**Hand-over after the visit: pick-and-place module for an assembly-machine builder**

The customer builds production machines to order. They want a ready-made Cartesian pick-and-place module to bolt into them: it takes small parts from trays, one at a time, and sets them down inside the host machine. They expect about 40 a year, each set up for its own host.

- Payload 0.1 kg, carried at up to 1.5 m/s. Parts are 2 mm thick, flat on top, and can be touched only there.
- Rate: 15 parts a minute.
- Trays are theirs: 24 x 32 x 9 mm, with an 18 mm pocket 2.5 mm deep and corners cut 6.2 x 4 mm. They arrive stacked. The operator wants to load at least a dozen at once. Empties leave at the set-down end.
- Set-down is at least 200 mm beyond the module's frame, and nothing may stand on the host's bed there. The nest floor is 230 mm above the bed. The nest centres the part, so the tool need only repeat within 0.1 mm.
- Setters will drive the tool onto the nest by mistake. It must take 90 N upward.
- Space with cables: 1200 wide, 550 deep, 600 mm high. At most 40 kg, for two people to lift.
- Fixing: M6 from below, in pairs 200 mm apart front to back.
- The host gives 48 V (250 W for the module), 24 V, EtherCAT and air at 5 bar.
- It needs its own stop button and must join the host's two-channel stop circuit. A held part must not drop on a stop. Guards are the host's.

The hall is dry and clean. This is a premium product: speed and little upkeep come before price, but tooling must suit 40 a year.

Our shop mills, turns, and cuts and bends sheet. Outside we have founders, grinders, hardeners, moulders, printers, platers, a board house and the usual automation suppliers.

## Design

**What the overhang asks for**

The set-down point lies 200 mm outside the frame, with no foot allowed there. A gantry with a leg at each end would be stiffest, but its outer leg would stand on the host's bed. A swinging arm reaches the spot, but needs its whole arc clear. I choose a straight beam that overhangs to the left, with a short vertical axis on it. Pick and set-down then lie on one line, and one long axis and one short one do the work.

The nest floor at 230 mm fixes the levels. I put the deck's top at 225 mm, so that a part in its tray lies at 231.5 mm, almost level with the nest. The vertical stroke can be short: 47 mm, with the cup's lip between 230 and 277 mm.

I pick at x = 12 mm from the frame's left end and set down at x = -225 mm, 237 mm apart. A stroke of 270 mm leaves room for limit switches and stops, though at the pick only 3 mm remain before the switch acts.

**Beam and support**

The beam carrier is a 12 mm plate, 100 mm high and 602 mm long. It stands on a ledge of a 90 x 20 mm post and is screwed to an upright farther right. At set-down, 90 N acts 245 mm from the post's edge. Through a window the section has I = 12 x (100³ - 64³)/12 = 738,000 mm⁴, so the plate bends by 90 x 245³/(3 x 70,000 x 738,000) = 0.009 mm. In bending, the windows therefore hardly matter. The nozzle also stands 98 mm ahead of the plate's middle, so the load twists plate and post. That twist and the give in the joints are not in this sum.

For the drive I compare three means. A screw of 10 mm lead would need 9000 rpm for 1.5 m/s. A toothed belt is cheaper and fast enough, but it stretches and must be retensioned, and its far pulley would hang at the end of the overhang. A linear motor has neither fault, and the customer pays for little upkeep. Its windings lie still in the bed and the magnets ride under the slide, 1 mm above them, so the two 8 mm motor cables never move. A 1 micron tape scale closes the loop.

The slide with head and part is about 2.5 kg. The motor gives 40 N continuously and 120 N at peak, so 16 and 48 m/s². Full speed carries ½ x 2.5 x 1.5² = 2.8 J. The motor pushing at peak over 8 mm adds 1 J. Rubber would throw the slide back, so each end has a 6 J hydraulic absorber of 8 mm stroke.

**Head and cup**

An air cylinder would be lighter for the vertical axis, but it knows only two heights, and each host differs. I use an 8 x 5 mm ball screw with a 30 W servo. At 0.3 m/s it turns at 3600 rpm of the motor's 6000. Motor and screw could give about 105 N, so the drive is limited to 90 N. The 0.1 N m brake holds 0.1 x 2π/0.005 = 126 N, far above the weight.

The screw takes the nozzle's 90 N, but the nozzle stands 85 mm to its side and 24 mm ahead of it. That leaves the rail's block a moment of 7.7 N m sideways and 2.2 N m forward, or about 240 and 70 N at each end of its 32 mm steel body, which is rated at 3.72 kN. The nozzle plate's arm is 6 x 12 mm. Near its root it sees 90 x 79/144 = 49 MPa, well within 6061-T6.

Only the top of the part is free, so a 16 mm suction cup holds it, with 11.5 N. With friction of 0.5 a 0.1 kg part needs 1 N for its weight plus 0.1 x 16/0.5 = 3.2 N, so 4.2 N at rated force. At peak force it needs 10.6 N, which leaves very little. Normal carrying is therefore set to the rated force.

**Moving trays without a conveyor**

A belt would need its own indexing. Instead the trays push each other. From the upright's left face at x = 312 mm to the frame's end are exactly thirteen tray lengths. A pusher moves the lowest tray out of a magazine, through a gate 9.6 mm high that holds the next one back, and the row advances by one. The last empty drops off the deck.

The pusher's stroke is 36 mm: 10 mm to cross the upright's thickness, 24 mm for one tray, and a little clearance. It needs a smooth start, or loose parts jump. I use a short axis with the same slide, blocks and magnets as the beam. That is dear for 36 mm, but it adds few new parts.

When the pusher is out, the stack rests on its blade. A pneumatic lift of 20 mm stroke raises the stack on four pins, 10.5 mm clear of the blade, the blade goes back, and the stack comes down. The magazine is 170 mm high, so sixteen trays (144 mm) are still guided when lifted.

A hook drops in two tray lengths from the upright and holds the row between feeds. The eleven trays ahead of it can't slip back, but only friction keeps them from creeping on. The pusher must therefore slow down more gently than friction would stop them, and that ramp is still to be worked out. A rotary actuator moves the hook by a crank of 8 mm radius, so by 16 mm. At both ends the crank is at dead centre, and the hook stays put without air. If the feed pushed at its 120 N peak against a closed hook, the acetal arm would see about 55 MPa, close to yielding. The control therefore feeds only once the actuator's sensor reports the hook open.

**Making forty a year**

The two beds together need 0.74 m per module, about 30 m a year, which doesn't pay for an extrusion die. Beds, slides, the beam's post and its carrier are milled from 6061-T6. Panels, brackets and covers are laser-cut 5052-H32, bent where needed. The nozzle holder, hook and lift bushes are acetal. The yoke that the crank's roller runs in is 16MnCr5, hardened, with its slot ground. Round and diamond pins locate what must return to its place after service. Motors, rails, screw, valves, drives and terminals are bought.

**Cables, stop circuit, assembly**

A 22-link chain takes the Z motor's cable, the encoder, home and read-head leads, and the vacuum tube. The feed's read head has a free loop instead, as it moves only 50 mm. Drives, valves, relay and fuses sit under the deck. The bus terminal stands in front, where its wires can be reached.

Neither horizontal axis has a brake, so cutting power at once would let the slide coast. The safety relay first makes the drives brake, and removes torque 0.2 s later. Then the Z brake holds. At peak force the beam would stop in 1.5²/(2 x 48) = 23 mm, but the cup would have only 8% in hand. Its drive is therefore set to brake at the rated 40 N on a stop too, which takes 1.5²/(2 x 16) = 70 mm and 1.5/16 = 0.09 s.

A stop also dumps the air of the lift and the hook. If the ejector lost its air too, only its check valve would keep the part on the cup, and any leak empties the line behind that. The ejector's valve therefore has its own feed, from ahead of the dump valve, and is open without current, so the suction goes on. It also goes on, and uses air, while the module is switched off, until the host shuts its air.

Each axis and the head are built on the bench. The lift and the hook's drive go under the deck, then upright, post, beam and feed on top. The finished deck is lowered onto the floor frame. For service the rear panel comes off with four screws.

**Check against the brief**

- Payload and speed: 0.1 kg at 1.5 m/s is met at rated force. At peak force the cup has only 8% in hand.
- Rate: about 0.5 s for two carries, 0.6 s for four vertical strokes and 1.3 s for the feed give 2.4 s of the 4 s allowed. The ramps of the vertical axis and the pusher, settling and vacuum times come on top and are to be tested.
- Set-down: met, 225 mm beyond the frame and 20 mm short of the end of the stroke. The nest floor is met with 2 mm left before the lower bumper.
- Repeat within 0.1 mm: to be tested, because of the joints in the overhang.
- 90 N at the nozzle: the arm, the rail's block and the carrier bear it by the sums above. How far the overhang twists under it is to be tested. The drive's limit caps its push, not the blow of the moving head and rotor, so a safe speed for setting up must be worked out before release.
- Tray stock: met, with 16 in the magazine.
- Size: met, within 1200 x 550 x 600 mm. About 1090 mm wide with the feed's cable loop, 481 deep, 524 high.
- Mass: estimated at 32 kg, and 34 kg when I add up the groups. Met on paper against 40 kg, to be weighed.
- Power: the three motors' rated output is 60 + 20 + 30 = 110 W. Whether losses stay within 250 W is to be tested.
- Fixing: met, with two M6 threads 200 mm apart under each leg.
- Supplies: met, with sockets for 48 V, 24 V and EtherCAT and an inlet for the air.
- Stop circuit: met as wired. The module's button and the host's two channels, joined at an 8-pin socket, act on one two-channel relay.
- Upkeep: no belt to retension. Intervals for greasing rails and screw and for changing filters are not set yet.
- Held part on a stop: to be tested. The beam brakes at its rated 40 N, where the cup needs 4.2 N of its 11.5 N, and the ejector keeps its air. The slide runs on for 70 mm, but stands before torque is removed. If the host's air fails as well, only the check valve is left, and any leak empties the line behind it.
- Price: not costed.

One more weakness stays. Errors in tray length add up along the row: 0.05 mm on each of thirteen trays shifts the pick by some 0.6 mm. Whether the nest's centring can absorb that is open: the customer must tell us its range. If it is too small, the tray needs a locator at the pick, which isn't in the model yet.

design.py (build123d, millimetres) builds the pieces and their assembly, and ends with product, the parts list, where each made piece names the folder of its shop programs. Part 1 of 5:

FILE: design.py
"""Cartesian pick-and-place module: linear-motor beam, ball-screw head, feed slide, tray lift and tray stop."""
import math
from functools import cache
from itertools import pairwise

from build123d import *


UP, DOWN, LEFT, RIGHT, FORE, AFT = (0, 0, 1), (0, 0, -1), (-1, 0, 0), (1, 0, 0), (0, -1, 0), (0, 1, 0)
STANDING = (Align.CENTER, Align.CENTER, Align.MIN)
HANGING = (Align.CENTER, Align.CENTER, Align.MAX)

# Metric screws: pitch, clearance hole, counterbore (diameter, depth) and heads (diameter, height, key)
PITCH = {3: 0.5, 4: 0.7, 5: 0.8, 6: 1, 10: 1, 16: 1.5}
CLEAR = {3: 3.4, 4: 4.5, 5: 5.5, 6: 6.6}
SINK = {3: (6.5, 3.4), 4: (8, 4.4), 5: (10, 5.4)}
CAP_HEAD = {3: (5.5, 3, 2.5), 4: (7, 4, 3), 5: (8.5, 5, 4), 6: (10, 6, 5)}
BUTTON_HEAD = {3: (5.7, 1.65, 2), 4: (7.6, 2.2, 2.5)}
FLAT_HEAD = {4: (8.96, 2.48, 2.5)}
COUNTERSINK = {4: 9.2}
TIGHT, EASY, PILOT, LEAD_IN = -0.02, 0.02, 0.05, 0.4  # on a bore's diameter: pressed, slipped, centred; its chamfer


def grid(xs, ys):
    return [(x, y) for x in xs for y in ys]


def row(count, pitch, middle=0):
    return [middle + (k - (count - 1) / 2) * pitch for k in range(count)]


def shifted(points, dx, dy=0):
    return [(x + dx, y + dy) for x, y in points]


def at_z(points, z):
    return [(x, y, z) for x, y in points]


def front(x, y, z):
    """A frame that faces the viewer: x to the right, y up, z forward."""
    return Location((x, y, z), (90, 0, 0))


def side(x):
    """A frame that faces right: x to the back, y up."""
    return Plane.YZ.offset(x).location


# ---- Frame
FRAME_W, FRAME_BACK = 600, 350  # right end and back
FRONT_T, FRONT_POST_W, FRONT_H, FRONT_R = 5, 20, 194, 22
LEG_T, LEG_INSET, LEG_H = 12, 3, 210
LEG_X = (LEG_INSET, FRAME_W - LEG_INSET - LEG_T)
LEG_MID = [x + LEG_T / 2 for x in LEG_X]
LEG_TOP_Y = [y for middle in row(2, 224, (FRONT_T + FRAME_BACK) / 2) for y in row(2, 66, middle)]
LEG_EDGE_Z = (36, 169)
HOST_BOLT_Y = row(2, 200, (FRONT_T + FRAME_BACK) / 2)  # M6 under each leg, to bolt the module down
LEG_EARTH, DECK_EARTH, LIFT_EARTH = (30, 132), (335, 38), (-15, 58)  # screws of the bonding wires
PALM_T, BARREL_D, BARREL_X = 1.6, 4.2, (7, 14)  # their lugs
LEG_WINDOW_Z, LEFT_WINDOW_Y, RIGHT_WINDOW_Y, WINDOW_R = (30, 185), (120, 325), (30, 290), 20
SOCKETS, SOCKET_THREAD = [(60, z) for z in row(3, 28, 140)], 16  # M12 panel sockets, M16 x 1.5 at the rear
CHAIN_SOCKET = (318, 110)  # in the right leg, for the host's stop chain
INLET, INLET_THREAD = (90, 96), 10
BAR_W, BAR_T, BAR_L = 40, 10, LEG_X[1] - LEG_X[0] - LEG_T
BAR_Y = (FRONT_T + BAR_W / 2, FRAME_BACK - BAR_W / 2)
BAR_END_HOLES = row(2, 20)
BAR_HOLES = grid(row(3, 244), row(2, 22))
SHEET_T = 2
FLOOR_Z = BAR_T + SHEET_T
FLOOR_HOLES = [p for y in BAR_Y for p in shifted(BAR_HOLES, FRAME_W / 2, y)]
PANEL_HOLES = grid(LEG_MID, LEG_EDGE_Z)
BUTTON_SPOTS, BUTTON_HOLE = [(540, 50), (490, 50)], 22.3  # stop and reset, on top at the front; IEC 60947-5-1 panel holes
DECK_T = 15
DECK_Z = LEG_H + DECK_T
DECK_EDGE_X = (9, 28)
DECK_POCKETS = [(35, 195, 102, 160), (210, 300, 150, 305), (360, 572, 210, 335), (335, 450, 72, 134), (462, 572, 22, 134)]
DECK_POCKET_DEPTH, POCKET_R = 10, 10
DECK_SKIN = DECK_T - DECK_POCKET_DEPTH

# ---- Upright, post and beam carrier
UPRIGHT_X, UPRIGHT_T, UPRIGHT_Y, UPRIGHT_H, UPRIGHT_CLIP = 312, 10, (83, 322), 181, 8
UPRIGHT_MID = UPRIGHT_X + UPRIGHT_T / 2
UPRIGHT_SCREW_Y, UPRIGHT_DOWEL_Y = row(4, 70, 202), row(2, 160, 202)
UPRIGHT_SPARE = [(207, 271), (152, 286)]
BEAM_Y, BEAM_Z = 302, 356
CARRIER_T, CARRIER_H, CARRIER_LEFT = 12, 100, -290
CARRIER_END_Y = row(3, 36)
CARRIER_SPARE = [*grid([129], row(2, 72)), (221, -40)]
CARRIER_WINDOWS, CARRIER_WINDOW = row(3, 90, -137), (62, 64)
CARRIER_CLIP = (240, -18)
LIMIT_CLIP_SPOTS = grid((-100, 180), [38])
POST_X, POST_W, POST_T, POST_H = 65, 90, 20, 175
POST_Y = BEAM_Y + CARRIER_T
POST_LEDGE, POST_LEDGE_Z = 4, BEAM_Z - CARRIER_H / 2 - DECK_Z  # the carrier stands on it
POST_FOOT_X, POST_DOWEL_X = row(2, 64), row(2, 30)
POST_HOLES = grid(POST_FOOT_X, row(2, 68))  # about the beam's centre line
POST_CLIP = (30, 64)
FRAME_DOWEL = (4, 16)  # of each pair one is round and one a diamond pin
GUARD_X, GUARD_W, GUARD_Y, GUARD_T = 257, 36, (-93, -20), 3
GUARD_HOLES, GUARD_TIE = grid(row(2, 28), [-30]), (0, -74)

# ---- Linear axes. Own frame: x along, y across, z from the bed's back
AXIS_W, BED_FLOOR, BED_H, CHANNEL_W = 100, 12, 22, 70
RAIL_W, RAIL_H, RAIL_PITCH, RAIL_HOLE_Y, RACE_DEPTH, RAIL_SINK = 11, 15, 50, 41, 2, 5
RAIL_BACK = CHANNEL_W / 2 + RAIL_W
LIP_H, PUSH_GAP, PUSH_Z = 30, 0.4, 26.5  # one rail lies against its lip; set screws in the other lip preload the blocks
RACE_Z = BED_H + RAIL_H / 2
SLIDE_L, SLIDE_W, SLIDE_Z, SLIDE_T, RIB_W, RIB_T = 204, 68, 35, 10, 40, 4  # left end
SLIDE_TOP = SLIDE_Z + SLIDE_T
TABLE_X, TABLE_Y = row(5, 43), row(3, 25)
TABLE_DOWELS = grid([sum(TABLE_X[3:]) / 2], TABLE_Y[::2])
BLOCK_L, BLOCK_H, BLOCK_X, BLOCK_PLAY, BLOCK_SINK = 50, 12, 65, 0.05, 5
BLOCK_HOLES = grid(row(2, 24), [27])
MAGNET_L, MAGNET_W, MAGNET_T, POLE_PITCH = 180, 38, 8, 15
MAGNET_HOLES = grid(row(4, 43), (7, -15))
CAP_T, BEAM_CAP_H, FEED_CAP_H = 6, 44, 38
CAP_HOLES = grid(row(2, 84), [15])
CAP_CABLES, MOTOR_CABLE_D = [(-3, 17), (-19, 17)], 8
MOTOR_TIE_SPOT, MOTOR_TIE_SLOPE, MOTOR_TIE_D = (304, 270, 425), 55, 2 * MOTOR_CABLE_D + 1
CAP_BUMPER = (0, 33)
BUMPER_D, BUMPER_T, BUMPER_HOLE, BUMPER_STEM = 8, 3, 3, 5
CAP_ABSORBER = (CAP_CABLES[0][0], 36)  # in front of the upper cable
ABSORBER_THREAD, ABSORBER_L, ABSORBER_STROKE, PLUNGER_D = 10, 46, 8, 6  # 6 J; the slide has 2.8 J at full speed
X_STROKE, FEED_STROKE = 270, 50
BEAM_L, FEED_L = (stroke + SLIDE_L + 2 * BUMPER_T for stroke in (X_STROKE, FEED_STROKE))
BEAM_X, X_LEFT = -137, 76  # the beam's middle; travel that is left toward its free end
X_SLIDE = X_LEFT - X_STROKE / 2
FEED_X, FEED_Y, FEED_SPACER_H = 488, 170, 10
FEED_SLIDE = -FEED_STROKE / 2
BED_MOUNTS = {BEAM_L: grid(row(4, 90), row(2, 40)), FEED_L: grid(row(3, 80), row(2, 40))}
BED_DOWELS, BED_DOWEL_ZONE = grid(row(2, 270), [0]), 0.035  # held to this position in bed and carrier
STATOR_HOLES = {BEAM_L: grid(row(5, 90), [0]), FEED_L: grid(row(3, 100), [0])}
RAIL_X = {BEAM_L: row(9, RAIL_PITCH), FEED_L: row(5, RAIL_PITCH)}
READER_L, READER_T, READER_H, READER_Y, READER_SINK = 26, 8, 35, 55, 5
READER_HOLES = grid(row(2, 16), [READER_Y])
SCALE_W, SCALE_T, SCALE_Z, SCALE_SPARE = 8, 0.4, 15, 6
LIMIT_W, LIMIT_T, LIMIT_FACE, LIMIT_HOLES = 20, 6, -15, row(2, 12)
LIMIT_COIL_D = 5  # a target that comes from the side trips the switch at the rim of its sensing face
LIMIT_EARLY, FEED_LIMIT_EARLY = ABSORBER_STROKE + 2, 5  # before the end of the stroke
BEAM = front(BEAM_X, BEAM_Y, BEAM_Z)
FEED = Pos(FEED_X, FEED_Y, DECK_Z + FEED_SPACER_H)
BEAM_SLIDE, FEED_TABLE = BEAM * Pos(X_SLIDE, 0, 0), FEED * Pos(FEED_SLIDE, 0, 0)

# ---- On the feed slide, in the slide's frame
HOLDER_X, HOLDER_H, HOLDER_WALL, HOLDER_FLOOR = (-112, -16), 26, 5, 8
HOLDER_HOLES = grid(TABLE_X[:2], TABLE_Y[::2])
FEED_READER_X = -44
ABUTMENT_X, ABUTMENT_H, ABUTMENT_R = (-10, 53), 46, 8  # right end
ABUTMENT_EYES = {5.5: [(-6, 32)], 3.4: [(-22, 32), (7, 40)]}  # by diameter
ABUTMENT_HOLES = grid(TABLE_X[2:4], TABLE_Y[::2])
FEED_LOAD_W = 72

# ---- Head. Own frame: x from the ball screw's axis, y from the beam's centre line, z from the head plate's face
HEAD_X, HEAD_PLATE_T = -84, 8
HEAD = front(HEAD_X, BEAM_Y - SLIDE_TOP - HEAD_PLATE_T, BEAM_Z)
HEAD_LEFT, HEAD_RIGHT, HEAD_TAB_X = -16, 47, -81
HEAD_MOUNTS = shifted(grid(TABLE_X[3:], TABLE_Y[::2]), BEAM_X + X_SLIDE - HEAD_X)
HEAD_PINS = shifted(TABLE_DOWELS, BEAM_X + X_SLIDE - HEAD_X)
HEAD_READER_X = -9
Z_DOWN, Z_UP, SCREW_Z, SCREW_D, SCREW_LEAD, JOURNAL_D, SCREW_END_D = 7, 40, 15, 8, 5, 6, 4
BEARING_D, BEARING_W, BEARING_FLANGE = 13, 5, (15, 1.1)  # F686, two back to back
BEARING_SEAT_D, JOURNAL_FIT = BEARING_D - 0.01, 0.006  # N7 and k5
LOCK_NUT, LOCK_PITCH = (12, 5), 0.75  # at 1.5 N m it clamps both inner rings and their spacer against the shoulder
HOUSING_T, HOUSING_H, FOOT_Y, BEARING_Y = 12, 27, -102, -4
SHOULDER_Y, LOCK_Y = BEARING_Y - BEARING_FLANGE[1], BEARING_Y + HOUSING_T + BEARING_FLANGE[1]
BEARING_SPACER_D, BEARING_SPACER_BORE, BEARING_SPACER_L = 8, 6.1, LOCK_Y - SHOULDER_Y - 2 * BEARING_W
HOUSING_SCREW_X, HOUSING_DOWEL_X, HEAD_DOWEL = row(2, 22), row(2, 9), (3, 10)
FOOT_SCREW_X = [*HOUSING_SCREW_X, 41]
MINI_L, MINI_W, MINI_RAIL_H, MINI_H, MINI_SINK = 100, 12, 8, 13, 4.5  # miniature rail size 12
MINI_HOLES, MINI_BLOCK_HOLES, MINI_BLOCK = grid([0], row(4, 25)), grid(row(2, 20), row(2, 20)), (27, 45.4, 32.4)
Z_RAIL, Z_BLOCK_Y, Z_BUMPER_Z = (33, -24), -43, 20
MOTOR_PLATE_Y, MOTOR_PLATE_T, MOTOR_PLATE_H, MOTOR_PLATE_LEFT = 37, 8, 29, -21
MOTOR_Y = MOTOR_PLATE_Y + MOTOR_PLATE_T
MOTOR_W, MOTOR_L, MOTOR_PILOT, MOTOR_SHAFT = 25, 94, 20, (5, 16)  # 25 mm servo flange
MOTOR_LEADS, MOTOR_OUTLET_Z, LEAD_NOTCH_W = [(5, -17.5, 2.7), (4, -15.5, -2.5)], 16, 12  # power and brake, encoder: diameter and place
MOTOR_DOWEL_X = (-10.5, 31)
MOTOR_HOLES = [(14 * math.cos(math.radians(a)), 14 * math.sin(math.radians(a))) for a in (45, 225)]
COUPLING_D, COUPLING_L, COUPLING_Y, COUPLING_SCREW_Z, SHAFT_FLAT = 14, 20, 15, (3.5, 16.5), 0.5
NUT_D, NUT_L, NUT_FLANGE, NUT_CIRCLE = 18, 28, (31, 20, 4), 25  # flanged nut 8 x 5
NUT_FLOAT = 0.3  # the nut finds the screw's line before it is tightened
NUT_HOLES = [(NUT_CIRCLE / 2 * math.cos(math.radians(a)), NUT_CIRCLE / 2 * math.sin(math.radians(a))) for a in (30, 150, 210, 330)]
CARRIAGE_BACK, CARRIAGE_FACE, CARRIAGE_TOP, CARRIAGE_TAB = 34, 40, 12, (14, 35)
Z_BUMPER_D, Z_BUMPER_T = 10, 10  # they can give 4 before metal meets
CARRIAGE_Y = FOOT_Y + HOUSING_T + Z_BUMPER_T + Z_DOWN
THREAD_L = SHOULDER_Y - (FOOT_Y + HOUSING_T + 3)
PAD_X, PAD_TOP, PAD_SINK = 18, MOTOR_PLATE_Y - Z_BUMPER_T - Z_UP, 18
LUG_X, LUG_H, LUG_W = -NUT_FLANGE[0] / 2, 16, 22
TAB_HOLE = (22, 24)
NOZZLE_PLATE_T, NOZZLE_PLATE_Y, ARM_X, ARM_H = 6, -103, -64, 12
NOZZLE_PLATE_SCREWS, NOZZLE_SLOT = grid((6, 35), (-16, -62)), 11
NOZZLE_X, NOZZLE_Z = -85, 39
GRIP_X, GRIP_H, GRIP_T, GRIP_BOSS, GRIP_BOSS_H, GRIP_TONGUE = -98, 13, 12, (-94, -75), 12, 40
GRIP_SCREWS = grid((-49, -39), [NOZZLE_PLATE_Y + ARM_H / 2])
GRIP_DOWELS, WASHER = grid((-59, -29), [NOZZLE_PLATE_Y + ARM_H / 2]), (7, 3.2, 0.5)
GRIP_PORT = (GRIP_BOSS[1], NOZZLE_PLATE_Y + GRIP_H + GRIP_BOSS_H / 2, NOZZLE_Z)
NOZZLE_D, NOZZLE_L, NOZZLE_THREAD, NOZZLE_RELIEF, NOZZLE_BORE = 6, 8, (4, 10), (3.1, 1.5), 2
NECK, BARB = (3.5, 2.5), (5, 2)  # diameter and length; the barb seats in the cup's groove
CUP_D, CUP_H = 16, 8  # clear silicone; the payload needs 4.2 N at the beam's rated force and 10.6 N at its peak
FILTER_D, FILTER_L, FILTER_COLLAR_L, FILTER_THREAD = 8, 25, 14, (5, 6)
COVER_T, COVER_RIGHT, COVER_TOP, HEAD_PLUG, HEAD_PLUG_SIZE = 1, -2, 22, (-9, 14), (14, 18, 13)
HOME_X, HOME_SIZE, HOME_HOLE_PITCH, HOME_SPACER_H, HOME_PLUG = 31, (30, 25), 21, 3, (0, 7)
HOME_HOLES = grid(row(2, HOME_HOLE_PITCH), [2])
MOTOR_PLATE_SCREW_X = row(3, HOME_HOLE_PITCH / 2, HOME_X - HOME_HOLE_PITCH / 4)  # between the board's screws and the bumper
FLAG, FLAG_SIZE = (HOME_X, 15), (10, 4)  # 25 mT at the Hall switch, which needs 12 at most
BOARD_T, BOARD_CORNER = 1.6, 2

# ---- Tray track, under the nozzle's line. Each part comes in a tray; the feed pushes the lowest one out of the magazine,
# through the upright, and so moves the whole row on by one. The last tray drops off the deck's end into the host.
TRACK_Y, TRAY_SIZE, PICK_X = HEAD.position.Y - NOZZLE_Z, (24, 32, 9), 12
TRAY_POCKET, TRAY_LEAD_IN, TRAY_CORNER, PART_T = (18, 2.5), (1, 30), (6.2, 4), 2
TRACK_W, GUIDE_X, GUIDE_W, GUIDE_T, GUIDE_LEAD_IN = TRAY_SIZE[1] + 0.6, (4, 310), 10, 6, (6, 1.5)
GUIDE_HOLES = grid(row(3, 134), [-(TRACK_W + GUIDE_W) / 2])
GATE_W, GATE_H, GATE_R = TRAY_SIZE[1] + 6, TRAY_SIZE[2] + 0.6, 2.5  # it passes one tray and holds the next back
MAGAZINE_X, MAGAZINE_H, MAGAZINE_D, MAGAZINE_WALL = UPRIGHT_X + UPRIGHT_T, 170, TRAY_SIZE[0] + 0.5, 3  # 16 trays
MAGAZINE_HOLES, MAGAZINE_GRIP = grid(row(2, TRACK_W + GUIDE_W), (25, 125)), 10
MAGAZINE_NOTCH, MAGAZINE_WINDOW = (20, 12, 6), (100, 14)  # for the pusher, and to count the stack
PUSHER_W, PUSHER_T, PUSHER_Z = 12, 8, DECK_Z + 0.5
FEED_OUT, FEED_BACK = FEED_LIMIT_EARLY + 2, FEED_STROKE - FEED_LIMIT_EARLY - 2  # the working stroke: at FEED_OUT the pusher's tip is level with the upright's left face
PUSHER_TIP = UPRIGHT_X - FEED_OUT - FEED_TABLE.position.X
PUSHER_POST_X, PUSHER_POST_Y = (-92, -70), (53, 69)  # in the slide's frame
PUSHER_POST_H = FEED_TABLE.position.Z + SLIDE_TOP - PUSHER_Z - PUSHER_T
PUSHER_HOLES = grid(row(2, 10, sum(PUSHER_POST_X) / 2), [sum(PUSHER_POST_Y) / 2])
FEED_LIMIT_SPOTS = grid([FEED_TABLE.position.X + x for x in (PUSHER_POST_X[0] + FEED_LIMIT_EARLY - LIMIT_COIL_D / 2, PUSHER_POST_X[1] + FEED_STROKE - FEED_LIMIT_EARLY + LIMIT_COIL_D / 2)],
                        [FEED_Y + PUSHER_POST_Y[1] + 1 - LIMIT_FACE])  # they sense the pusher's heel

# ---- Cable chain, its tray and its bracket
LINK_PITCH, LINK_H, LINK_W, LINK_WALL, LINK_GAP, LINK_EYE, LINK_PIN = 26, 22, 36, 3, 7.5, 14, 5
LOWER_LINKS, BEND_LINKS, UPPER_LINKS, LOOP_X = 14, 5, 3, -106
LINK_COUNT, LYING_LINKS = LOWER_LINKS + BEND_LINKS + UPPER_LINKS, 10  # the first ten never leave the tray
CHAIN_R = LINK_PITCH / 2 / math.sin(math.pi / 2 / BEND_LINKS)
LANES = {"motor": (5.5, 7), "encoder": (-1.5, 5), "home": (-7, 3), "reader": (-11.5, 4), "vacuum": (12, 4)}  # from the middle toward the viewer; diameter
CHAIN_Y, CHAIN_END_HOLES = BEAM_Y + CARRIER_T / 2, row(2, 22)
TRAY_X, TRAY_T, TRAY_W, TRAY_H, TRAY_SPACER_H = (-110, 288), 1.5, 43, 15, 10
TRAY_SCREW_X = row(4, 112, 100)
TRAY_Z = BEAM_Z + CARRIER_H / 2 + TRAY_SPACER_H
CHAIN_Z = TRAY_Z + TRAY_T + LINK_H / 2
FIXED_END_X, MOVING_END_X = (LOOP_X + (n - 0.5) * LINK_PITCH for n in (LOWER_LINKS, UPPER_LINKS))
BRACKET_TOP = CHAIN_Z + 2 * CHAIN_R - LINK_H / 2 - BEAM_Z
BRACKET_RIGHT, BRACKET_FOOT_Y = 26, 35
BRACKET_SCREWS = grid((-17, MOTOR_PLATE_SCREW_X[-1]), [MOTOR_PLATE_Y + MOTOR_PLATE_T / 2])
BRACKET_EARTH, EARTH_STUD, BRACKET_SPARE = (5, 131), (4, 8), [(17, 133), (-9, 84)]
BRACKET_CHAIN_HOLES = [(MOVING_END_X - HEAD_X, HEAD.position.Y - CHAIN_Y + dy) for dy in CHAIN_END_HOLES]

# ---- Tray lift. Own frame: y from the slide table's lower end, z from the hanger's face
LIFT_X, LIFT_Y, LIFT_Z, LIFT_STROKE, HANGER_T = 365, 47, 87, 20, 10
LIFT = front(LIFT_X, LIFT_Y, LIFT_Z)
LIFT_W, LIFT_L, LIFT_BODY_H, LIFT_H, LIFT_END_T = 48, 67, 22, 32, 7
LIFT_MOUNTS, LIFT_PORTS = grid([0], (12, 49)), [(LIFT_W / 2, y, 11) for y in (60, 45)]
LIFT_HANGER_X, REED_SLOT, REED_D, REED_L, REED_Y = row(2, 28), (1.5 - LIFT_W / 2, 8), 4, 18, row(2, LIFT_STROKE, 20)
LIFT_BAR_L, LIFT_BAR_W, LIFT_BAR_T, LIFT_BAR_SCREW_X = 134, 16, 8, row(2, 24)  # right end
LIFT_BAR_Y, LIFT_BAR_Z = LIFT_L + LIFT_END_T, LIFT_H - LIFT_BAR_W / 2
LIFT_POST_X, LIFT_POST_D, LIFT_POST_L, LIFT_POST_THREAD = row(2, 120), 10, 35, 10
BUSH_D, BUSH_L, BUSH_SEAT, BUSH_PLAY = 16, 18, 14, 0.3
BUSH_PRESS_D, BUSH_SEAT_L = BUSH_SEAT + 0.08, DECK_T - 1
CIRCLIP_T, CIRCLIP_GROOVE, CIRCLIP_Z, CIRCLIP_POCKET = 1, (13.4, 1.1), 11.5, (22, 3.7)  # DIN 471 14 x 1
BUSH_SPOTS = [(LIFT_X + x, LIFT_Y - LIFT_BAR_Z) for x in LIFT_POST_X]
LIFT_ARM_X, LIFT_ARM_T, LIFT_PAD = (323, 339), 8, (22, 26)  # between the upright's screws and the hanger
LIFT_FOOT_X, STACK_X = (315, 339), MAGAZINE_X + TRAY_SIZE[0] / 2
LIFT_ARM_Z = LIFT_Z + LIFT_BAR_Y + LIFT_BAR_T
LIFT_ARM_HOLES = grid(row(2, 12, sum(LIFT_FOOT_X) / 2), [LIFT_Y - LIFT_BAR_Z])
LIFT_PIN, LIFT_PIN_HOLE = (4, 55), 5.5  # their tips rest 1 under the deck's top
LIFT_PIN_SPOTS = grid(row(2, 14, STACK_X), row(2, 18, TRACK_Y))

# ---- Tray stop. Own frame: about the actuator's shaft, z from the hanger's face
CAM_X, CAM_Y, CAM_Z = 234, 95, 183
CAM = front(CAM_X, CAM_Y, CAM_Z)
ROTARY_W, ROTARY_Y, ROTARY_L, ROTARY_SINK, ROTARY_DISC_D, ROTARY_SHAFT_D = 56, (-50, 26), 80, 48, 37, 8
ROTARY_HOLES, ROTARY_PORTS = grid(row(2, 40), row(2, 40)), [(-ROTARY_W / 2, -43, z) for z in (70, 14)]
CAM_HANGER_RIGHT, CAM_HANGER_X, CAM_RAIL, CAM_BLOCK_Y = 46, (-8, 40), (30, -25), -23
CRANK_D, CRANK_T, CRANK_R, ROLLER_D, YOKE_T = 28, 10, 8, 10, 5
YOKE_Z, YOKE_SLOT_W = -HANGER_T - MINI_H, ROLLER_D + 0.08
CRANK_Z = YOKE_Z + 1
FINGER_W, FINGER_Y, FINGER_SCREW_Y = 12, (-29, 55), (-23, -3)
FINGER_ARM_T, NOSE_T, NOSE_L = 5.5, 3, 5.5  # the nose drops between the corners of two trays
FINGER_SPOT = (CAM_X + CAM_RAIL[0], CAM_Y - YOKE_Z + YOKE_T + FINGER_W / 2)
FINGER_REACH = TRACK_Y - TRAY_SIZE[1] / 2 + TRAY_CORNER[1] - 0.5 - (FINGER_SPOT[1] - FINGER_W / 2)

# ---- On the deck
NEST_PLATE_T, NEST_PLATE_X, NEST_PLATE_Y = 5, (38, 178), (70, 182)
NEST_PLATE_HOLES = grid((50, 166), (88, 170))
FIBRE_D, FIBRE_HEAD = 2, (3, 9.5, 5)  # its head: thread, length and shank
AMPLIFIER_SPOT, AMPLIFIER_SIZE, AMPLIFIER_HOLES = (22, 62), (36, 10, 9), grid(row(2, 24), [0])
STAND_X, STAND_Y, STAND_T, STAND_W, STAND_H, STAND_STEP = 34, 295, 20, 45, 50, (9, 27)
STAND_FOOT_X, STAND_ARM_HOLES = row(2, 24, STAND_W / 2), grid((29, 38), [39])
STAND = front(STAND_X, STAND_Y, DECK_Z)
SENSOR_ARM_X, SENSOR_ARM_H, SENSOR_ARM_T, SENSOR_HOLES = (-53, 42), 10, 5, grid((-37, -22), [39])
PORT_BLOCK_SIZE = (18, 44, 16)
PORT_BLOCK_SPOT = (UPRIGHT_X - PORT_BLOCK_SIZE[0] / 2 - 0.5, UPRIGHT_Y[0] + PORT_BLOCK_SIZE[1] / 2)
PORT_BLOCK_HOLES = grid([0], row(2, 30))
TEE_H, TEE_BRANCH_Z, TEE_BRANCH_L, TEE_PLUG_L = 34, 21, 16, 40
LINE_FILTER, LINE_FILTER_SIZE = (112, 332), (11, 46)  # on the upright: y, z
SENSOR_BOX, SENSOR_BOX_SIZE, SENSOR_BOX_HOLES, SENSOR_PLUG_Z = (222, 355), (26, 84, 16), row(2, 74), row(3, 20)
UPRIGHT_CLIP_SPOT, CLIP_REACH = (162, 394), 5.5
CABLE_SLOTS = [(345, 267, 18, 72), (252, 331, 44, 18)]
FEED_CLIP_SPOT, FEED_LIMIT_HOLE = (259, 284), (407, 300)
CABLE_HOLES = [(200, 62), (288, 135)]

# ---- Under the deck
AIR_PANEL_X, AIR_PANEL_Y, AIR_PANEL_Z, AIR_PANEL_FLANGE = (42, 192), 70, 110, 26
AIR_PANEL_SCREWS = grid((66, 150), [88])
EJECTOR_SPOT, EJECTOR_SIZE, EJECTOR_HOLES = (70, 144), (44, 55, 28), grid([0], row(2, 40))
EJECTOR_PORTS = [(29, y, EJECTOR_SIZE[2] - 2) for y in (9, -15)]
EJECTOR_GAUGE_PORT = (32, 16, 16)
SWITCH_W, SWITCH_D, SWITCH_TOP, SWITCH_HOLES = 23, 28, 207, grid(row(2, 14), [-16])
VACUUM_SWITCH, PRESSURE_SWITCH = (79, 26), (129, 35)  # x, height
HARNESS_SPOTS, HARNESS_SIZE, HARNESS_HOLES = grid([178], (153, 132)), (24, 18, 26), grid(row(2, 14), [0])
UNIT_FOOT_W, UNIT_FOOT_T, CLINCH_HOLE = 14, 3, 5.4
DRIVE_SPOTS, DRIVE_SIZE, DRIVE_HOLES = [(345, 279), (252, 255), (470, 255)], (46, 100, 140), [(-29, -20), (29, 20)]
FUSE_SPOT, FUSE_SIZE, FUSE_HOLES, FUSE_X = (330, 112), (50, 36, 30), grid([0], row(2, 48)), row(3, 14)
DRIVE_TOP_Y, DRIVE_FRONT_Z = row(4, 24), row(4, 22, 70)
VALVE_SPOT, VALVE_X, VALVE_HOLES = (130, 190), row(3, 16), [(-52, -20), (52, 20)]
MANIFOLD_SIZE, VALVE_PORT_Z = (92, 64, 22), (6, 16)
REGULATOR_SPOT, REGULATOR_W, REGULATOR_PORT_Z, REGULATOR_HOLES = (70, 120), 40, 24, [(-26, -13), (26, 13)]
REGULATOR_BRANCH, MANIFOLD_BRANCH = (15, 15, 44), (-35, -15, MANIFOLD_SIZE[2])  # the ejector's valve keeps its air when the rest is dumped
STRIP_SPOT, STRIP_H, STRIP_X, STRIP_Y, STRIP_HOLES = (190, 70), 30, row(36, 5.2), row(2, 14), grid(row(2, 206), [0])
BOARD_SPOT, BOARD_SIZE, BOARD_HOLES, STANDOFF = (420, 130), (100, 64), grid(row(2, 90), row(2, 54)), (4.2, 10)
BOARD_PLUGS = {"supply": (-30, -22), "valves": (-34, 0), "relay": (32, 0), **{f"drive {k}": (x, 22) for k, x in enumerate(row(3, 20))}}
RELAY_SPOT, RELAY_SIZE, RELAY_RAIL_L, RELAY_RAIL_HOLES = (530, 135), (45, 99, 115), 80, grid(row(2, 64), [0])
RELAY_CLAMPS = {"button": (11, -38), "reset": (-11, -38), "host": (11, 38), "board": (-11, 38), "status": (-11, 26)}

# ---- Bus terminal
PLATE_X, PLATE_Y, PLATE_T = (48, 308), (-127, 48), 3
PLATE_Z = FLOOR_Z + PLATE_T
PLATE_HOLES = [(x, y) for x, y in FLOOR_HOLES if x < PLATE_X[1] and y < PLATE_Y[1]]
DIN_W, DIN_H, DIN_HAT, DIN_T, DIN_X, DIN_Y = 35, 7.5, 27, 1, (56, 296), -60  # EN 60715 top-hat rail 35 x 7.5
DIN_HOLES = grid(row(3, 100, sum(DIN_X) / 2), [DIN_Y])
SLICE_W, SLICE_L, SLICE_H, SLICE_X0, SLICE_COUNT = 15.5, 124, 86, 77.5, 11
SLICE_X = [SLICE_X0 + (k + 0.5) * SLICE_W for k in range(SLICE_COUNT + 1)]
OUTPUT_SLICES = range(5, 9)
CLAMP_X, CLAMP_Y = row(2, 7), row(4, 20, 12)
TIE_Y, TIE_Z, TIE_D, WIRE_D = 12, 108, 10, 1.8
LOOMS = {106: range(0, 3), 142: range(3, 5), 177: OUTPUT_SLICES, 248: range(9, 12)}  # x of the tie: its slices
COUPLER_LOW, END_SLICE, BUS_PLUG_SPOT = (21, 38), (11, 54), (18, -38)


# ---------------------------------------------------------------- Features that many pieces share
def facing(points, way):
    """Places at the points, their z along way."""
    return [Plane(origin=p, x_dir=RIGHT if way[0] == 0 else AFT, z_dir=way).location for p in points]


def bore(points, way, d, depth):
    """Round holes into the face that looks along way."""
    with Locations(*facing(points, way)):
        Cylinder(d / 2, depth, align=HANGING, mode=Mode.SUBTRACT)


def boss(points, way, d, height):
    with Locations(*facing(points, way)):
        Cylinder(d / 2, height, align=STANDING)


def drill(points, way, d, depth):
    """Blind holes with the drill's point beyond their depth."""
    bore(points, way, d, depth)
    with Locations(*facing([Vector(p) - Vector(way) * depth for p in points], [-v for v in way])):
        Cone(d / 2, 0, 0.3 * d, align=STANDING, mode=Mode.SUBTRACT)


def tap(points, way, m, depth):
    """Blind threads, drilled three pitches deeper."""
    bore(points, way, m, depth)
    bore(points, way, m - PITCH[m], depth + 3 * PITCH[m])


def counterbore(points, way, m, through, sink=None):
    bore(points, way, CLEAR[m], through)
    bore(points, way, SINK[m][0], sink or SINK[m][1])


def countersink(points, way, m, through):
    bore(points, way, CLEAR[m], through)
    with Locations(*facing(points, way)):
        Cone(CLEAR[m] / 2, COUNTERSINK[m] / 2, (COUNTERSINK[m] - CLEAR[m]) / 2, align=HANGING, mode=Mode.SUBTRACT)


def seat(points, way, d, depth):
    """Fitting bores with a lead-in."""
    bore(points, way, d, depth)
    with Locations(*facing(points, way)):
        Cone(d / 2, d / 2 + LEAD_IN, LEAD_IN, align=HANGING, mode=Mode.SUBTRACT)


def slab(xs, ys, zs, mode=Mode.ADD):
    with Locations((xs[0], ys[0], zs[0])):
        Box(xs[1] - xs[0], ys[1] - ys[0], zs[1] - zs[0], align=Align.MIN, mode=mode)


def field(xs, ys, r=0, mode=Mode.ADD):
    """A rectangle of a sketch between two xs and two ys, its corners rounded by r."""
    with Locations((sum(xs) / 2, sum(ys) / 2)):
        if r:
            RectangleRounded(xs[1] - xs[0], ys[1] - ys[0], r, mode=mode)
        else:
            Rectangle(xs[1] - xs[0], ys[1] - ys[0], mode=mode)


def span(size, middle=0):
    return middle - size / 2, middle + size / 2


def corners(sketch, points):
    return [v for v in sketch.vertices() if any(math.dist((v.X, v.Y), p) < 0.01 for p in points)]


def turned(profile):
    """A body of revolution about z from its (radius, z) outline."""
    with BuildPart() as body:
        with BuildSketch(Plane.XZ):
            Polygon(*profile, align=None)
        revolve(axis=Axis.Z)
    return body.part


def bend(plane, centre, t, quadrant, length):
    """A right-angled bend of inside radius t, drawn on the plane and run along its normal."""
    with BuildSketch(plane, mode=Mode.PRIVATE) as ring:
        with Locations(centre):
            Circle(2 * t)
            Circle(t, mode=Mode.SUBTRACT)
            Rectangle(2 * t, 2 * t, align=tuple(Align.MIN if q > 0 else Align.MAX for q in quadrant), mode=Mode.INTERSECT)
    extrude(ring.sketch, amount=length, dir=plane.z_dir)


# ---------------------------------------------------------------- Frame
def make_deck():
    """Tooling plate that carries everything; pocketed from below."""
    with BuildPart() as deck:
        with BuildSketch():
            field((LEG_INSET, FRAME_W - LEG_INSET), (FRONT_T, FRAME_BACK))
            for x, y, w, h in CABLE_SLOTS:
                field(span(w, x), span(h, y), 7, Mode.SUBTRACT)
            field(span(FINGER_W + 8, FINGER_SPOT[0]), span(FINGER_W + 8, FINGER_SPOT[1]), 6, Mode.SUBTRACT)
        extrude(amount=DECK_T)
        with BuildSketch():
            for x0, x1, y0, y1 in DECK_POCKETS:
                field((x0, x1), (y0, y1), POCKET_R)
        extrude(amount=DECK_POCKET_DEPTH, mode=Mode.SUBTRACT)
        counterbore(at_z(grid(LEG_MID, LEG_TOP_Y) + hanger_spots(), DECK_T), UP, 5, DECK_T)
        bore(at_z(grid([UPRIGHT_MID], UPRIGHT_SCREW_Y) + shifted(BED_MOUNTS[FEED_L], FEED_X, FEED_Y), DECK_T), UP, CLEAR[5], DECK_T)
        bore(at_z(post_spots(POST_FOOT_X), DECK_T), UP, CLEAR[6], DECK_T)
        bore(at_z(stand_spots(), DECK_T), UP, CLEAR[4], DECK_T)
        seat(at_z(frame_dowel_spots(), DECK_T), UP, FRAME_DOWEL[0] + TIGHT, DECK_T)
        seat(at_z(BUSH_SPOTS, 0), DOWN, BUSH_SEAT, DECK_T)
        bore(at_z(BUSH_SPOTS, DECK_T), UP, *CIRCLIP_POCKET)
        bore(at_z([*CABLE_HOLES, FEED_LIMIT_HOLE, PORT_BLOCK_SPOT], DECK_T), UP, 12, DECK_T)
        bore(at_z(LIFT_PIN_SPOTS, DECK_T), UP, LIFT_PIN_HOLE, DECK_T)
        bore(at_z(BUTTON_SPOTS, DECK_T), UP, BUTTON_HOLE, DECK_T)
        tap(at_z(NEST_PLATE_HOLES + shifted(PORT_BLOCK_HOLES, *PORT_BLOCK_SPOT), DECK_T), UP, 4, 10)
        tap(at_z(shifted(AMPLIFIER_HOLES, *AMPLIFIER_SPOT) + guide_spots() + feed_limit_holes(), DECK_T), UP, 3, 8)
        tap(at_z([*AIR_PANEL_SCREWS, DECK_EARTH], 0), DOWN, 4, 8)
        tap([(x, FRONT_T, DECK_T / 2) for x in DECK_EDGE_X], FORE, 4, 8)
    return deck.part


def hanger_spots():
    return grid([LIFT_X + x for x in LIFT_HANGER_X], [LIFT_Y + HANGER_T / 2]) + grid([CAM_X + x for x in CAM_HANGER_X], [CAM_Y + HANGER_T / 2])


def post_spots(xs):
    return grid([POST_X + x for x in xs], [POST_Y + POST_T / 2])


def stand_spots():
    return grid([STAND_X + x for x in STAND_FOOT_X], [STAND_Y - STAND_T / 2])


def guide_spots():
    return [(sum(GUIDE_X) / 2 + x, TRACK_Y + s * y) for s in (1, -1) for x, y in GUIDE_HOLES]


def feed_limit_holes():
    return [(x + dx, y) for x, y in FEED_LIMIT_SPOTS for dx in LIMIT_HOLES]


def frame_dowel_spots():
    return grid([UPRIGHT_MID], UPRIGHT_DOWEL_Y) + post_spots(POST_DOWEL_X)


def leg(window):
    """A side plate with its window, tapped in all four edges."""
    with BuildPart() as plate:
        with BuildSketch():
            field((FRONT_T, FRAME_BACK), (0, LEG_H))
            field(window, LEG_WINDOW_Z, WINDOW_R, Mode.SUBTRACT)
        extrude(amount=LEG_T)
        bore([(y + dy, BAR_T / 2, LEG_T) for y in BAR_Y for dy in BAR_END_HOLES], UP, CLEAR[4], LEG_T)
        tap([(y, LEG_H, LEG_T / 2) for y in LEG_TOP_Y], AFT, 5, 12)
        tap([(y, 0, LEG_T / 2) for y in HOST_BOLT_Y], FORE, 6, 12)
        tap([(FRONT_T, z, LEG_T / 2) for z in LEG_EDGE_Z], LEFT, 4, 9)
        tap([(FRAME_BACK, z, LEG_T / 2) for z in LEG_EDGE_Z], RIGHT, 4, 9)
    return plate.part


def make_left_leg():
    with BuildPart() as plate:
        add(leg(LEFT_WINDOW_Y))
        bore(at_z(SOCKETS, LEG_T), UP, SOCKET_THREAD, LEG_T)
        bore(at_z([INLET], LEG_T), UP, INLET_THREAD, LEG_T)
        tap(at_z([LEG_EARTH], LEG_T), UP, 4, 7.5)
    return plate.part


def make_right_leg():
    with BuildPart() as plate:
        add(leg(RIGHT_WINDOW_Y))
        bore(at_z([CHAIN_SOCKET], LEG_T), UP, SOCKET_THREAD, LEG_T)
    return plate.part


def make_front_frame():
    with BuildPart() as frame:
        with BuildSketch() as outline:
            field((0, FRAME_W), (0, FRONT_H))
            field((FRONT_POST_W, FRAME_W - FRONT_POST_W), (FLOOR_Z, FRONT_H), mode=Mode.SUBTRACT)
            fillet(corners(outline, grid((FRONT_POST_W, FRAME_W - FRONT_POST_W), [FLOOR_Z])), FRONT_R)
            fillet(outline.vertices().group_by(Axis.Y)[-1], 1)
        extrude(amount=FRONT_T)
        countersink(at_z(PANEL_HOLES, FRONT_T), UP, 4, FRONT_T)
    return frame.part


def make_rear_panel():
    with BuildPart() as panel:
        with BuildSketch():
            field((LEG_INSET, FRAME_W - LEG_INSET), (1, LEG_H), 2)
            with Locations((FRAME_W / 2 - 10, 110)), GridLocations(14, 1, 11, 1):
                SlotOverall(70, 5, rotation=90, mode=Mode.SUBTRACT)  # vents behind the drives
        extrude(amount=SHEET_T)
        bore(at_z(PANEL_HOLES, SHEET_T), UP, CLEAR[4], SHEET_T)
    return panel.part


@cache
def make_floor_bar():
    with BuildPart() as bar:
        Box(BAR_L, BAR_W, BAR_T, align=STANDING)
        bore(at_z(BAR_HOLES, BAR_T), UP, 4, BAR_T)
        tap([(-BAR_L / 2, y, BAR_T / 2) for y in BAR_END_HOLES], LEFT, 4, 10)
        tap([(BAR_L / 2, y, BAR_T / 2) for y in BAR_END_HOLES], RIGHT, 4, 10)
    return bar.part


def floor_unit_holes():
    drives = [p for spot in DRIVE_SPOTS for p in shifted(DRIVE_HOLES, *spot)]
    return drives + shifted(FUSE_HOLES, *FUSE_SPOT) + shifted(VALVE_HOLES, *VALVE_SPOT) + shifted(REGULATOR_HOLES, *REGULATOR_SPOT) + shifted(STRIP_HOLES, *STRIP_SPOT)


def clinch_spots():
    return floor_unit_holes() + shifted(RELAY_RAIL_HOLES, *RELAY_SPOT)


def standoff_spots():
    return shifted(BOARD_HOLES, *BOARD_SPOT)


def make_floor_sheet():
    with BuildPart() as sheet:
        with BuildSketch():
            field(span(BAR_L - 2, FRAME_W / 2), (FRONT_T + 1, FRAME_BACK - 1), 2)
        extrude(amount=SHEET_T)
        bore(at_z(FLOOR_HOLES, SHEET_T), UP, CLEAR[4], SHEET_T)
        bore(at_z(clinch_spots(), SHEET_T), UP, CLINCH_HOLE, SHEET_T)
        bore(at_z(standoff_spots(), SHEET_T), UP, STANDOFF[0], SHEET_T)
    return sheet.part


def make_terminal_plate():
    with BuildPart() as plate:
        with BuildSketch():
            field(PLATE_X, PLATE_Y, 3)
        extrude(amount=PLATE_T)
        bore(at_z(PLATE_HOLES + DIN_HOLES, PLATE_T), UP, CLEAR[4], PLATE_T)
    return plate.part


def make_upright():
    """Cheek on the deck that takes the end of the beam carrier; z = 0 is its left face."""
    top = DECK_Z + UPRIGHT_H
    with BuildPart() as plate:
        with BuildSketch() as outline:
            field(UPRIGHT_Y, (DECK_Z, top))
            chamfer(corners(outline, [(UPRIGHT_Y[0], top)]), UPRIGHT_CLIP)
            field(span(GATE_W, TRACK_Y), span(2 * GATE_H, DECK_Z), GATE_R, Mode.SUBTRACT)
        extrude(amount=UPRIGHT_T)
        bore([(CHAIN_Y, BEAM_Z + y, UPRIGHT_T) for y in CARRIER_END_Y], UP, CLEAR[6], UPRIGHT_T)
        bore(at_z([UPRIGHT_CLIP_SPOT, FEED_CLIP_SPOT, *shifted(grid([0], SENSOR_BOX_HOLES), *SENSOR_BOX), filter_screw_spot()], UPRIGHT_T), UP, 3, UPRIGHT_T)
        bore(at_z(UPRIGHT_SPARE, UPRIGHT_T), UP, 5, UPRIGHT_T)
        tap(at_z(shifted(MAGAZINE_HOLES, TRACK_Y, DECK_Z), UPRIGHT_T), UP, 3, 7)
        tap([(y, DECK_Z, UPRIGHT_T / 2) for y in UPRIGHT_SCREW_Y], FORE, 5, 12)
        seat([(y, DECK_Z, UPRIGHT_T / 2) for y in UPRIGHT_DOWEL_Y], FORE, FRAME_DOWEL[0] + EASY, FRAME_DOWEL[1] / 2 + 2)
    return plate.part


def filter_screw_spot():
    return LINE_FILTER[0] + LINE_FILTER_SIZE[0] / 2 + CLIP_REACH, LINE_FILTER[1]


def make_beam_post():
    with BuildPart() as post:
        with BuildSketch():
            field(span(POST_W), (0, POST_H))
        extrude(amount=POST_T)
        with BuildSketch():
            field(span(POST_W), (0, POST_LEDGE_Z))
        extrude(amount=POST_T + POST_LEDGE)
        bore(at_z(shifted(POST_HOLES, 0, BEAM_Z - DECK_Z), POST_T), UP, CLEAR[6], POST_T)
        tap(at_z([POST_CLIP], POST_T + POST_LEDGE), UP, 3, 8)
        tap([(x, 0, POST_T / 2) for x in POST_FOOT_X], FORE, 6, 17)
        seat([(x, 0, POST_T / 2) for x in POST_DOWEL_X], FORE, FRAME_DOWEL[0] + EASY, FRAME_DOWEL[1] / 2 + 2)
    return post.part


def limit_x():
    """Where the two limit switches sense the read head, across 1 mm of air, just before the shock absorbers."""
    reader = HEAD_X + HEAD_READER_X
    reach = (READER_L + LIMIT_COIL_D) / 2 - LIMIT_EARLY
    return reader - X_LEFT - reach, reader - X_LEFT + X_STROKE + reach


def make_beam_carrier():
    """The long plate behind the beam; y = 0 is the beam's centre line."""
    with BuildPart() as plate:
        with BuildSketch():
            field((CARRIER_LEFT, UPRIGHT_X), span(CARRIER_H))
            for x in CARRIER_WINDOWS:
                field(span(CARRIER_WINDOW[0], x), span(CARRIER_WINDOW[1]), POCKET_R, Mode.SUBTRACT)
        extrude(amount=CARRIER_T)
        bore(at_z(shifted(BED_MOUNTS[BEAM_L], BEAM_X), CARRIER_T), UP, CLEAR[5], CARRIER_T)
        seat(at_z(shifted(BED_DOWELS, BEAM_X), CARRIER_T), UP, FRAME_DOWEL[0] + TIGHT, CARRIER_T)
        bore(at_z(shifted(POST_HOLES, POST_X), CARRIER_T), UP, 6, CARRIER_T)
        bore(at_z(CARRIER_SPARE + shifted(GUARD_HOLES, GUARD_X), CARRIER_T), UP, 4, CARRIER_T)
        bore(at_z([CARRIER_CLIP], CARRIER_T), UP, 3, CARRIER_T)
        tap(at_z(LIMIT_CLIP_SPOTS, 0), DOWN, 3, 8)
        tap([(UPRIGHT_X, y, CARRIER_T / 2) for y in CARRIER_END_Y], RIGHT, 6, 12)
        tap([(x, CARRIER_H / 2, CARRIER_T / 2) for x in TRAY_SCREW_X + [x + dx for x in limit_x() for dx in LIMIT_HOLES]], AFT, 3, 7)
    return plate.part


def make_cable_guard():
    """Tongue under the carrier, in front of the slot where the chain's cables go down."""
    with BuildPart() as plate:
        with BuildSketch():
            field(span(GUARD_W + 4), GUARD_Y, 2)
        extrude(amount=GUARD_T)
        bore(at_z([*GUARD_HOLES, GUARD_TIE], GUARD_T), UP, CLEAR[4], GUARD_T)
    return plate.part


# ---------------------------------------------------------------- Linear axes
def bed(length):
    """Channel for the stator, with a ledge and a lip for each guide rail; the lip at -y is the datum."""
    with BuildPart() as part:
        with BuildSketch(Plane.YZ):
            field(span(AXIS_W), (0, LIP_H))
            field((-RAIL_BACK, RAIL_BACK + PUSH_GAP), (BED_H, LIP_H), mode=Mode.SUBTRACT)
            field(span(CHANNEL_W), (BED_FLOOR, BED_H), mode=Mode.SUBTRACT)
        extrude(amount=length / 2, both=True)
        bore(push_spots(length), AFT, 3, AXIS_W / 2 - RAIL_BACK)
        tap(at_z(grid(RAIL_X[length], row(2, 2 * RAIL_HOLE_Y)), BED_H), UP, 4, 12)
        bore(at_z(BED_MOUNTS[length], BED_FLOOR), UP, 5, BED_FLOOR)
        counterbore(at_z(STATOR_HOLES[length], 0), DOWN, 4, BED_FLOOR, BED_FLOOR / 2)
        for way in (LEFT, RIGHT):
            tap([(way[0] * length / 2, y, z) for y, z in CAP_HOLES], way, 4, 12)
    return part.part


def push_spots(length):
    return [(x, AXIS_W / 2, PUSH_Z) for x in RAIL_X[length]]


def make_beam_bed():
    with BuildPart() as part:
        add(bed(BEAM_L))
        seat(at_z(BED_DOWELS, 0), DOWN, FRAME_DOWEL[0] + EASY, BED_FLOOR)
    return part.part


def make_feed_bed():
    return bed(FEED_L)

@cache
def make_slide():
    """Table with a grid of threads; its rib carries the magnets and locates the ball blocks."""
    with BuildPart() as slide:
        with BuildSketch(Plane.YZ):
            field(span(SLIDE_W), (SLIDE_Z, SLIDE_TOP))
            field(span(RIB_W), (SLIDE_Z - RIB_T, SLIDE_Z))
        extrude(amount=SLIDE_L / 2, both=True)
        bore(at_z(grid(TABLE_X, TABLE_Y), SLIDE_TOP), UP, 4, SLIDE_T + RIB_T)
        counterbore(at_z(MAGNET_HOLES, SLIDE_TOP), UP, 3, SLIDE_T + RIB_T)
        tap(at_z(block_screw_spots(), SLIDE_Z), DOWN, 3, 6)
        seat(at_z(TABLE_DOWELS, SLIDE_TOP), UP, HEAD_DOWEL[0] + TIGHT, SLIDE_T)
    return slide.part


def block_screw_spots():
    return [(x + dx, s * y) for s in (1, -1) for x in (-BLOCK_X, BLOCK_X) for dx, y in BLOCK_HOLES]


def end_plate(height, stop, stop_thread, cables=()):
    """Closes a bed, and takes the stop at that end of the stroke."""
    with BuildPart() as cap:
        with BuildSketch() as outline:
            field(span(AXIS_W), (0, height))
            fillet(outline.vertices().group_by(Axis.Y)[-1], 2)
        extrude(amount=CAP_T)
        countersink(at_z(CAP_HOLES, CAP_T), UP, 4, CAP_T)
        bore(at_z([stop], CAP_T), UP, stop_thread, CAP_T)
        if cables:
            bore(at_z(cables, CAP_T), UP, MOTOR_CABLE_D + 1, CAP_T)
    return cap.part


def make_end_cap():
    return end_plate(BEAM_CAP_H, CAP_ABSORBER, ABSORBER_THREAD)


def make_cable_cap():
    return end_plate(BEAM_CAP_H, CAP_ABSORBER, ABSORBER_THREAD, CAP_CABLES)


def make_feed_end_cap():
    return end_plate(FEED_CAP_H, CAP_BUMPER, BUMPER_HOLE)


def make_feed_cable_cap():
    return end_plate(FEED_CAP_H, CAP_BUMPER, BUMPER_HOLE, CAP_CABLES)


def make_tray_holder():
    """Body on the feed slide, hollowed from above; its rear tab carries the post of the tray pusher, and the read head."""
    tab_x = (PUSHER_POST_X[0], FEED_READER_X + READER_L / 2 + 2)
    with BuildPart() as holder:
        with BuildSketch():
            field(HOLDER_X, span(FEED_LOAD_W), 2)
        extrude(amount=HOLDER_H)
        with BuildSketch() as tab:
            field(tab_x, (FEED_LOAD_W / 2 - HOLDER_WALL, PUSHER_POST_Y[1]), 2)
            field(HOLDER_X, span(FEED_LOAD_W), 2)
            fillet(corners(tab, grid(tab_x, [FEED_LOAD_W / 2])), 6)
        extrude(amount=HOLDER_FLOOR)
        with BuildSketch(Plane.XY.offset(HOLDER_FLOOR)):
            field((HOLDER_X[0] + HOLDER_WALL, HOLDER_X[1] - HOLDER_WALL), span(FEED_LOAD_W - HOLDER_WALL), 6)
        extrude(amount=HOLDER_H, mode=Mode.SUBTRACT)
        counterbore(at_z(HOLDER_HOLES + PUSHER_HOLES, HOLDER_FLOOR), UP, 4, HOLDER_FLOOR)
        bore(at_z(shifted(READER_HOLES, FEED_READER_X), HOLDER_FLOOR), UP, 3, HOLDER_FLOOR)
    return holder.part


def make_abutment():
    """Round-shouldered block on the feed slide, hollowed from above."""
    with BuildPart() as block:
        with BuildSketch(Plane.YZ.offset(ABUTMENT_X[0])) as outline:
            field(span(FEED_LOAD_W), (0, ABUTMENT_H))
            fillet(outline.vertices().group_by(Axis.Y)[-1], ABUTMENT_R)
        extrude(amount=ABUTMENT_X[1] - ABUTMENT_X[0])
        with BuildSketch(Plane.XY.offset(HOLDER_FLOOR)):
            field((ABUTMENT_X[0] + 4, ABUTMENT_X[1] - 4), span(FEED_LOAD_W - 10), 7)
        extrude(amount=ABUTMENT_H, mode=Mode.SUBTRACT)
        counterbore(at_z(ABUTMENT_HOLES, HOLDER_FLOOR), UP, 4, HOLDER_FLOOR)
        for d, spots in ABUTMENT_EYES.items():
            bore([(ABUTMENT_X[0], y, z) for y, z in spots], LEFT, d, 6)
    return block.part


# ---------------------------------------------------------------- Tray track
def make_pusher_post():
    with BuildPart() as post:
        with BuildSketch():
            field(PUSHER_POST_X, PUSHER_POST_Y)
        extrude(amount=PUSHER_POST_H)
        tap(at_z(PUSHER_HOLES, PUSHER_POST_H), UP, 4, 10)
        tap(at_z(PUSHER_HOLES, 0), DOWN, 4, 10)
    return post.part


def make_pusher():
    """Blade that runs under the feed bed and through the magazine; its heel is screwed under the post."""
    blade_y = span(PUSHER_W, TRACK_Y - FEED_Y)
    with BuildPart() as pusher:
        with BuildSketch() as outline:
            field((PUSHER_TIP, PUSHER_POST_X[1]), blade_y)
            field(PUSHER_POST_X, (blade_y[1], PUSHER_POST_Y[1]))
            fillet(corners(outline, [(PUSHER_POST_X[0], blade_y[1])]), 6)
            fillet(corners(outline, grid([PUSHER_TIP], blade_y)), 1)
        extrude(amount=PUSHER_T)
        counterbore(at_z(PUSHER_HOLES, 0), DOWN, 4, PUSHER_T)
    return pusher.part


def make_magazine():
    """Channel that the upright closes to a shaft for the stack; x runs across the track, y up, z from the upright."""
    half, depth, (flare_l, flare_w) = TRACK_W / 2, MAGAZINE_D + MAGAZINE_WALL, GUIDE_LEAD_IN
    notch_w, notch_h, notch_r = MAGAZINE_NOTCH
    with BuildPart() as magazine:
        with BuildSketch():
            field(span(TRACK_W + 2 * GUIDE_W), (0, MAGAZINE_H))
            field(span(notch_w), span(2 * notch_h), notch_r, Mode.SUBTRACT)
            with Locations((0, MAGAZINE_H / 2)):
                SlotOverall(*MAGAZINE_WINDOW, rotation=90, mode=Mode.SUBTRACT)
        extrude(amount=depth)
        with BuildSketch():
            wall = [(half, 0), (half, MAGAZINE_H - flare_l), (half + flare_w, MAGAZINE_H)]
            Polygon(*wall, *[(-x, y) for x, y in reversed(wall)], align=None)
        extrude(amount=MAGAZINE_D, mode=Mode.SUBTRACT)
        counterbore(at_z(MAGAZINE_HOLES, depth), UP, 3, depth, depth - MAGAZINE_GRIP)
    return magazine.part


@cache
def make_track_guide():
    """Strip beside the row of trays, about the middle of the track; the fibre's head screws in at the pick station."""
    end, inner, (lead_l, lead_w) = (GUIDE_X[1] - GUIDE_X[0]) / 2, -TRACK_W / 2, GUIDE_LEAD_IN
    with BuildPart() as guide:
        with BuildSketch():
            half = [(end, inner - GUIDE_W), (end, inner - lead_w), (end - lead_l, inner)]
            Polygon(*half, *[(-x, y) for x, y in reversed(half)], align=None)
        extrude(amount=GUIDE_T)
        counterbore(at_z(GUIDE_HOLES, GUIDE_T), UP, 3, GUIDE_T)
        bore([fibre_spot()], FORE, FIBRE_HEAD[0], GUIDE_W)
    return guide.part


def fibre_spot():
    return PICK_X - sum(GUIDE_X) / 2, -TRACK_W / 2 - GUIDE_W, GUIDE_T / 2


def make_tray():
    """The host's carrier for one part: a pocket with a lead-in, and cut corners that leave a gap for the stop's nose."""
    (length, w, h), (pocket, depth), (lead, angle), (cut_l, cut_w) = TRAY_SIZE, TRAY_POCKET, TRAY_LEAD_IN, TRAY_CORNER
    with BuildPart() as tray:
        with BuildSketch():
            Rectangle(length, w - 2 * cut_w)
            Rectangle(length - 2 * cut_l, w)
        extrude(amount=h)
        chamfer(tray.faces().sort_by(Axis.Z)[-1].edges(), 0.8)
        with BuildSketch(Plane.XY.offset(h)):
            Rectangle(pocket, pocket)
        extrude(amount=-depth, mode=Mode.SUBTRACT)
        with BuildSketch(Plane.XY.offset(h - lead)):
            Rectangle(pocket, pocket)
        extrude(amount=lead, taper=-angle, mode=Mode.SUBTRACT)
    return tray.part


# ---------------------------------------------------------------- Head
def housing_holes(xs, y):
    return grid(xs, [y + HOUSING_T / 2])


def head_screw_spots():
    return housing_holes(FOOT_SCREW_X, FOOT_Y) + housing_holes(HOUSING_SCREW_X, BEARING_Y)


def head_dowel_spots():
    return housing_holes(HOUSING_DOWEL_X, BEARING_Y)


def motor_plate_spots(xs):
    return grid(xs, [MOTOR_PLATE_Y + MOTOR_PLATE_T / 2])
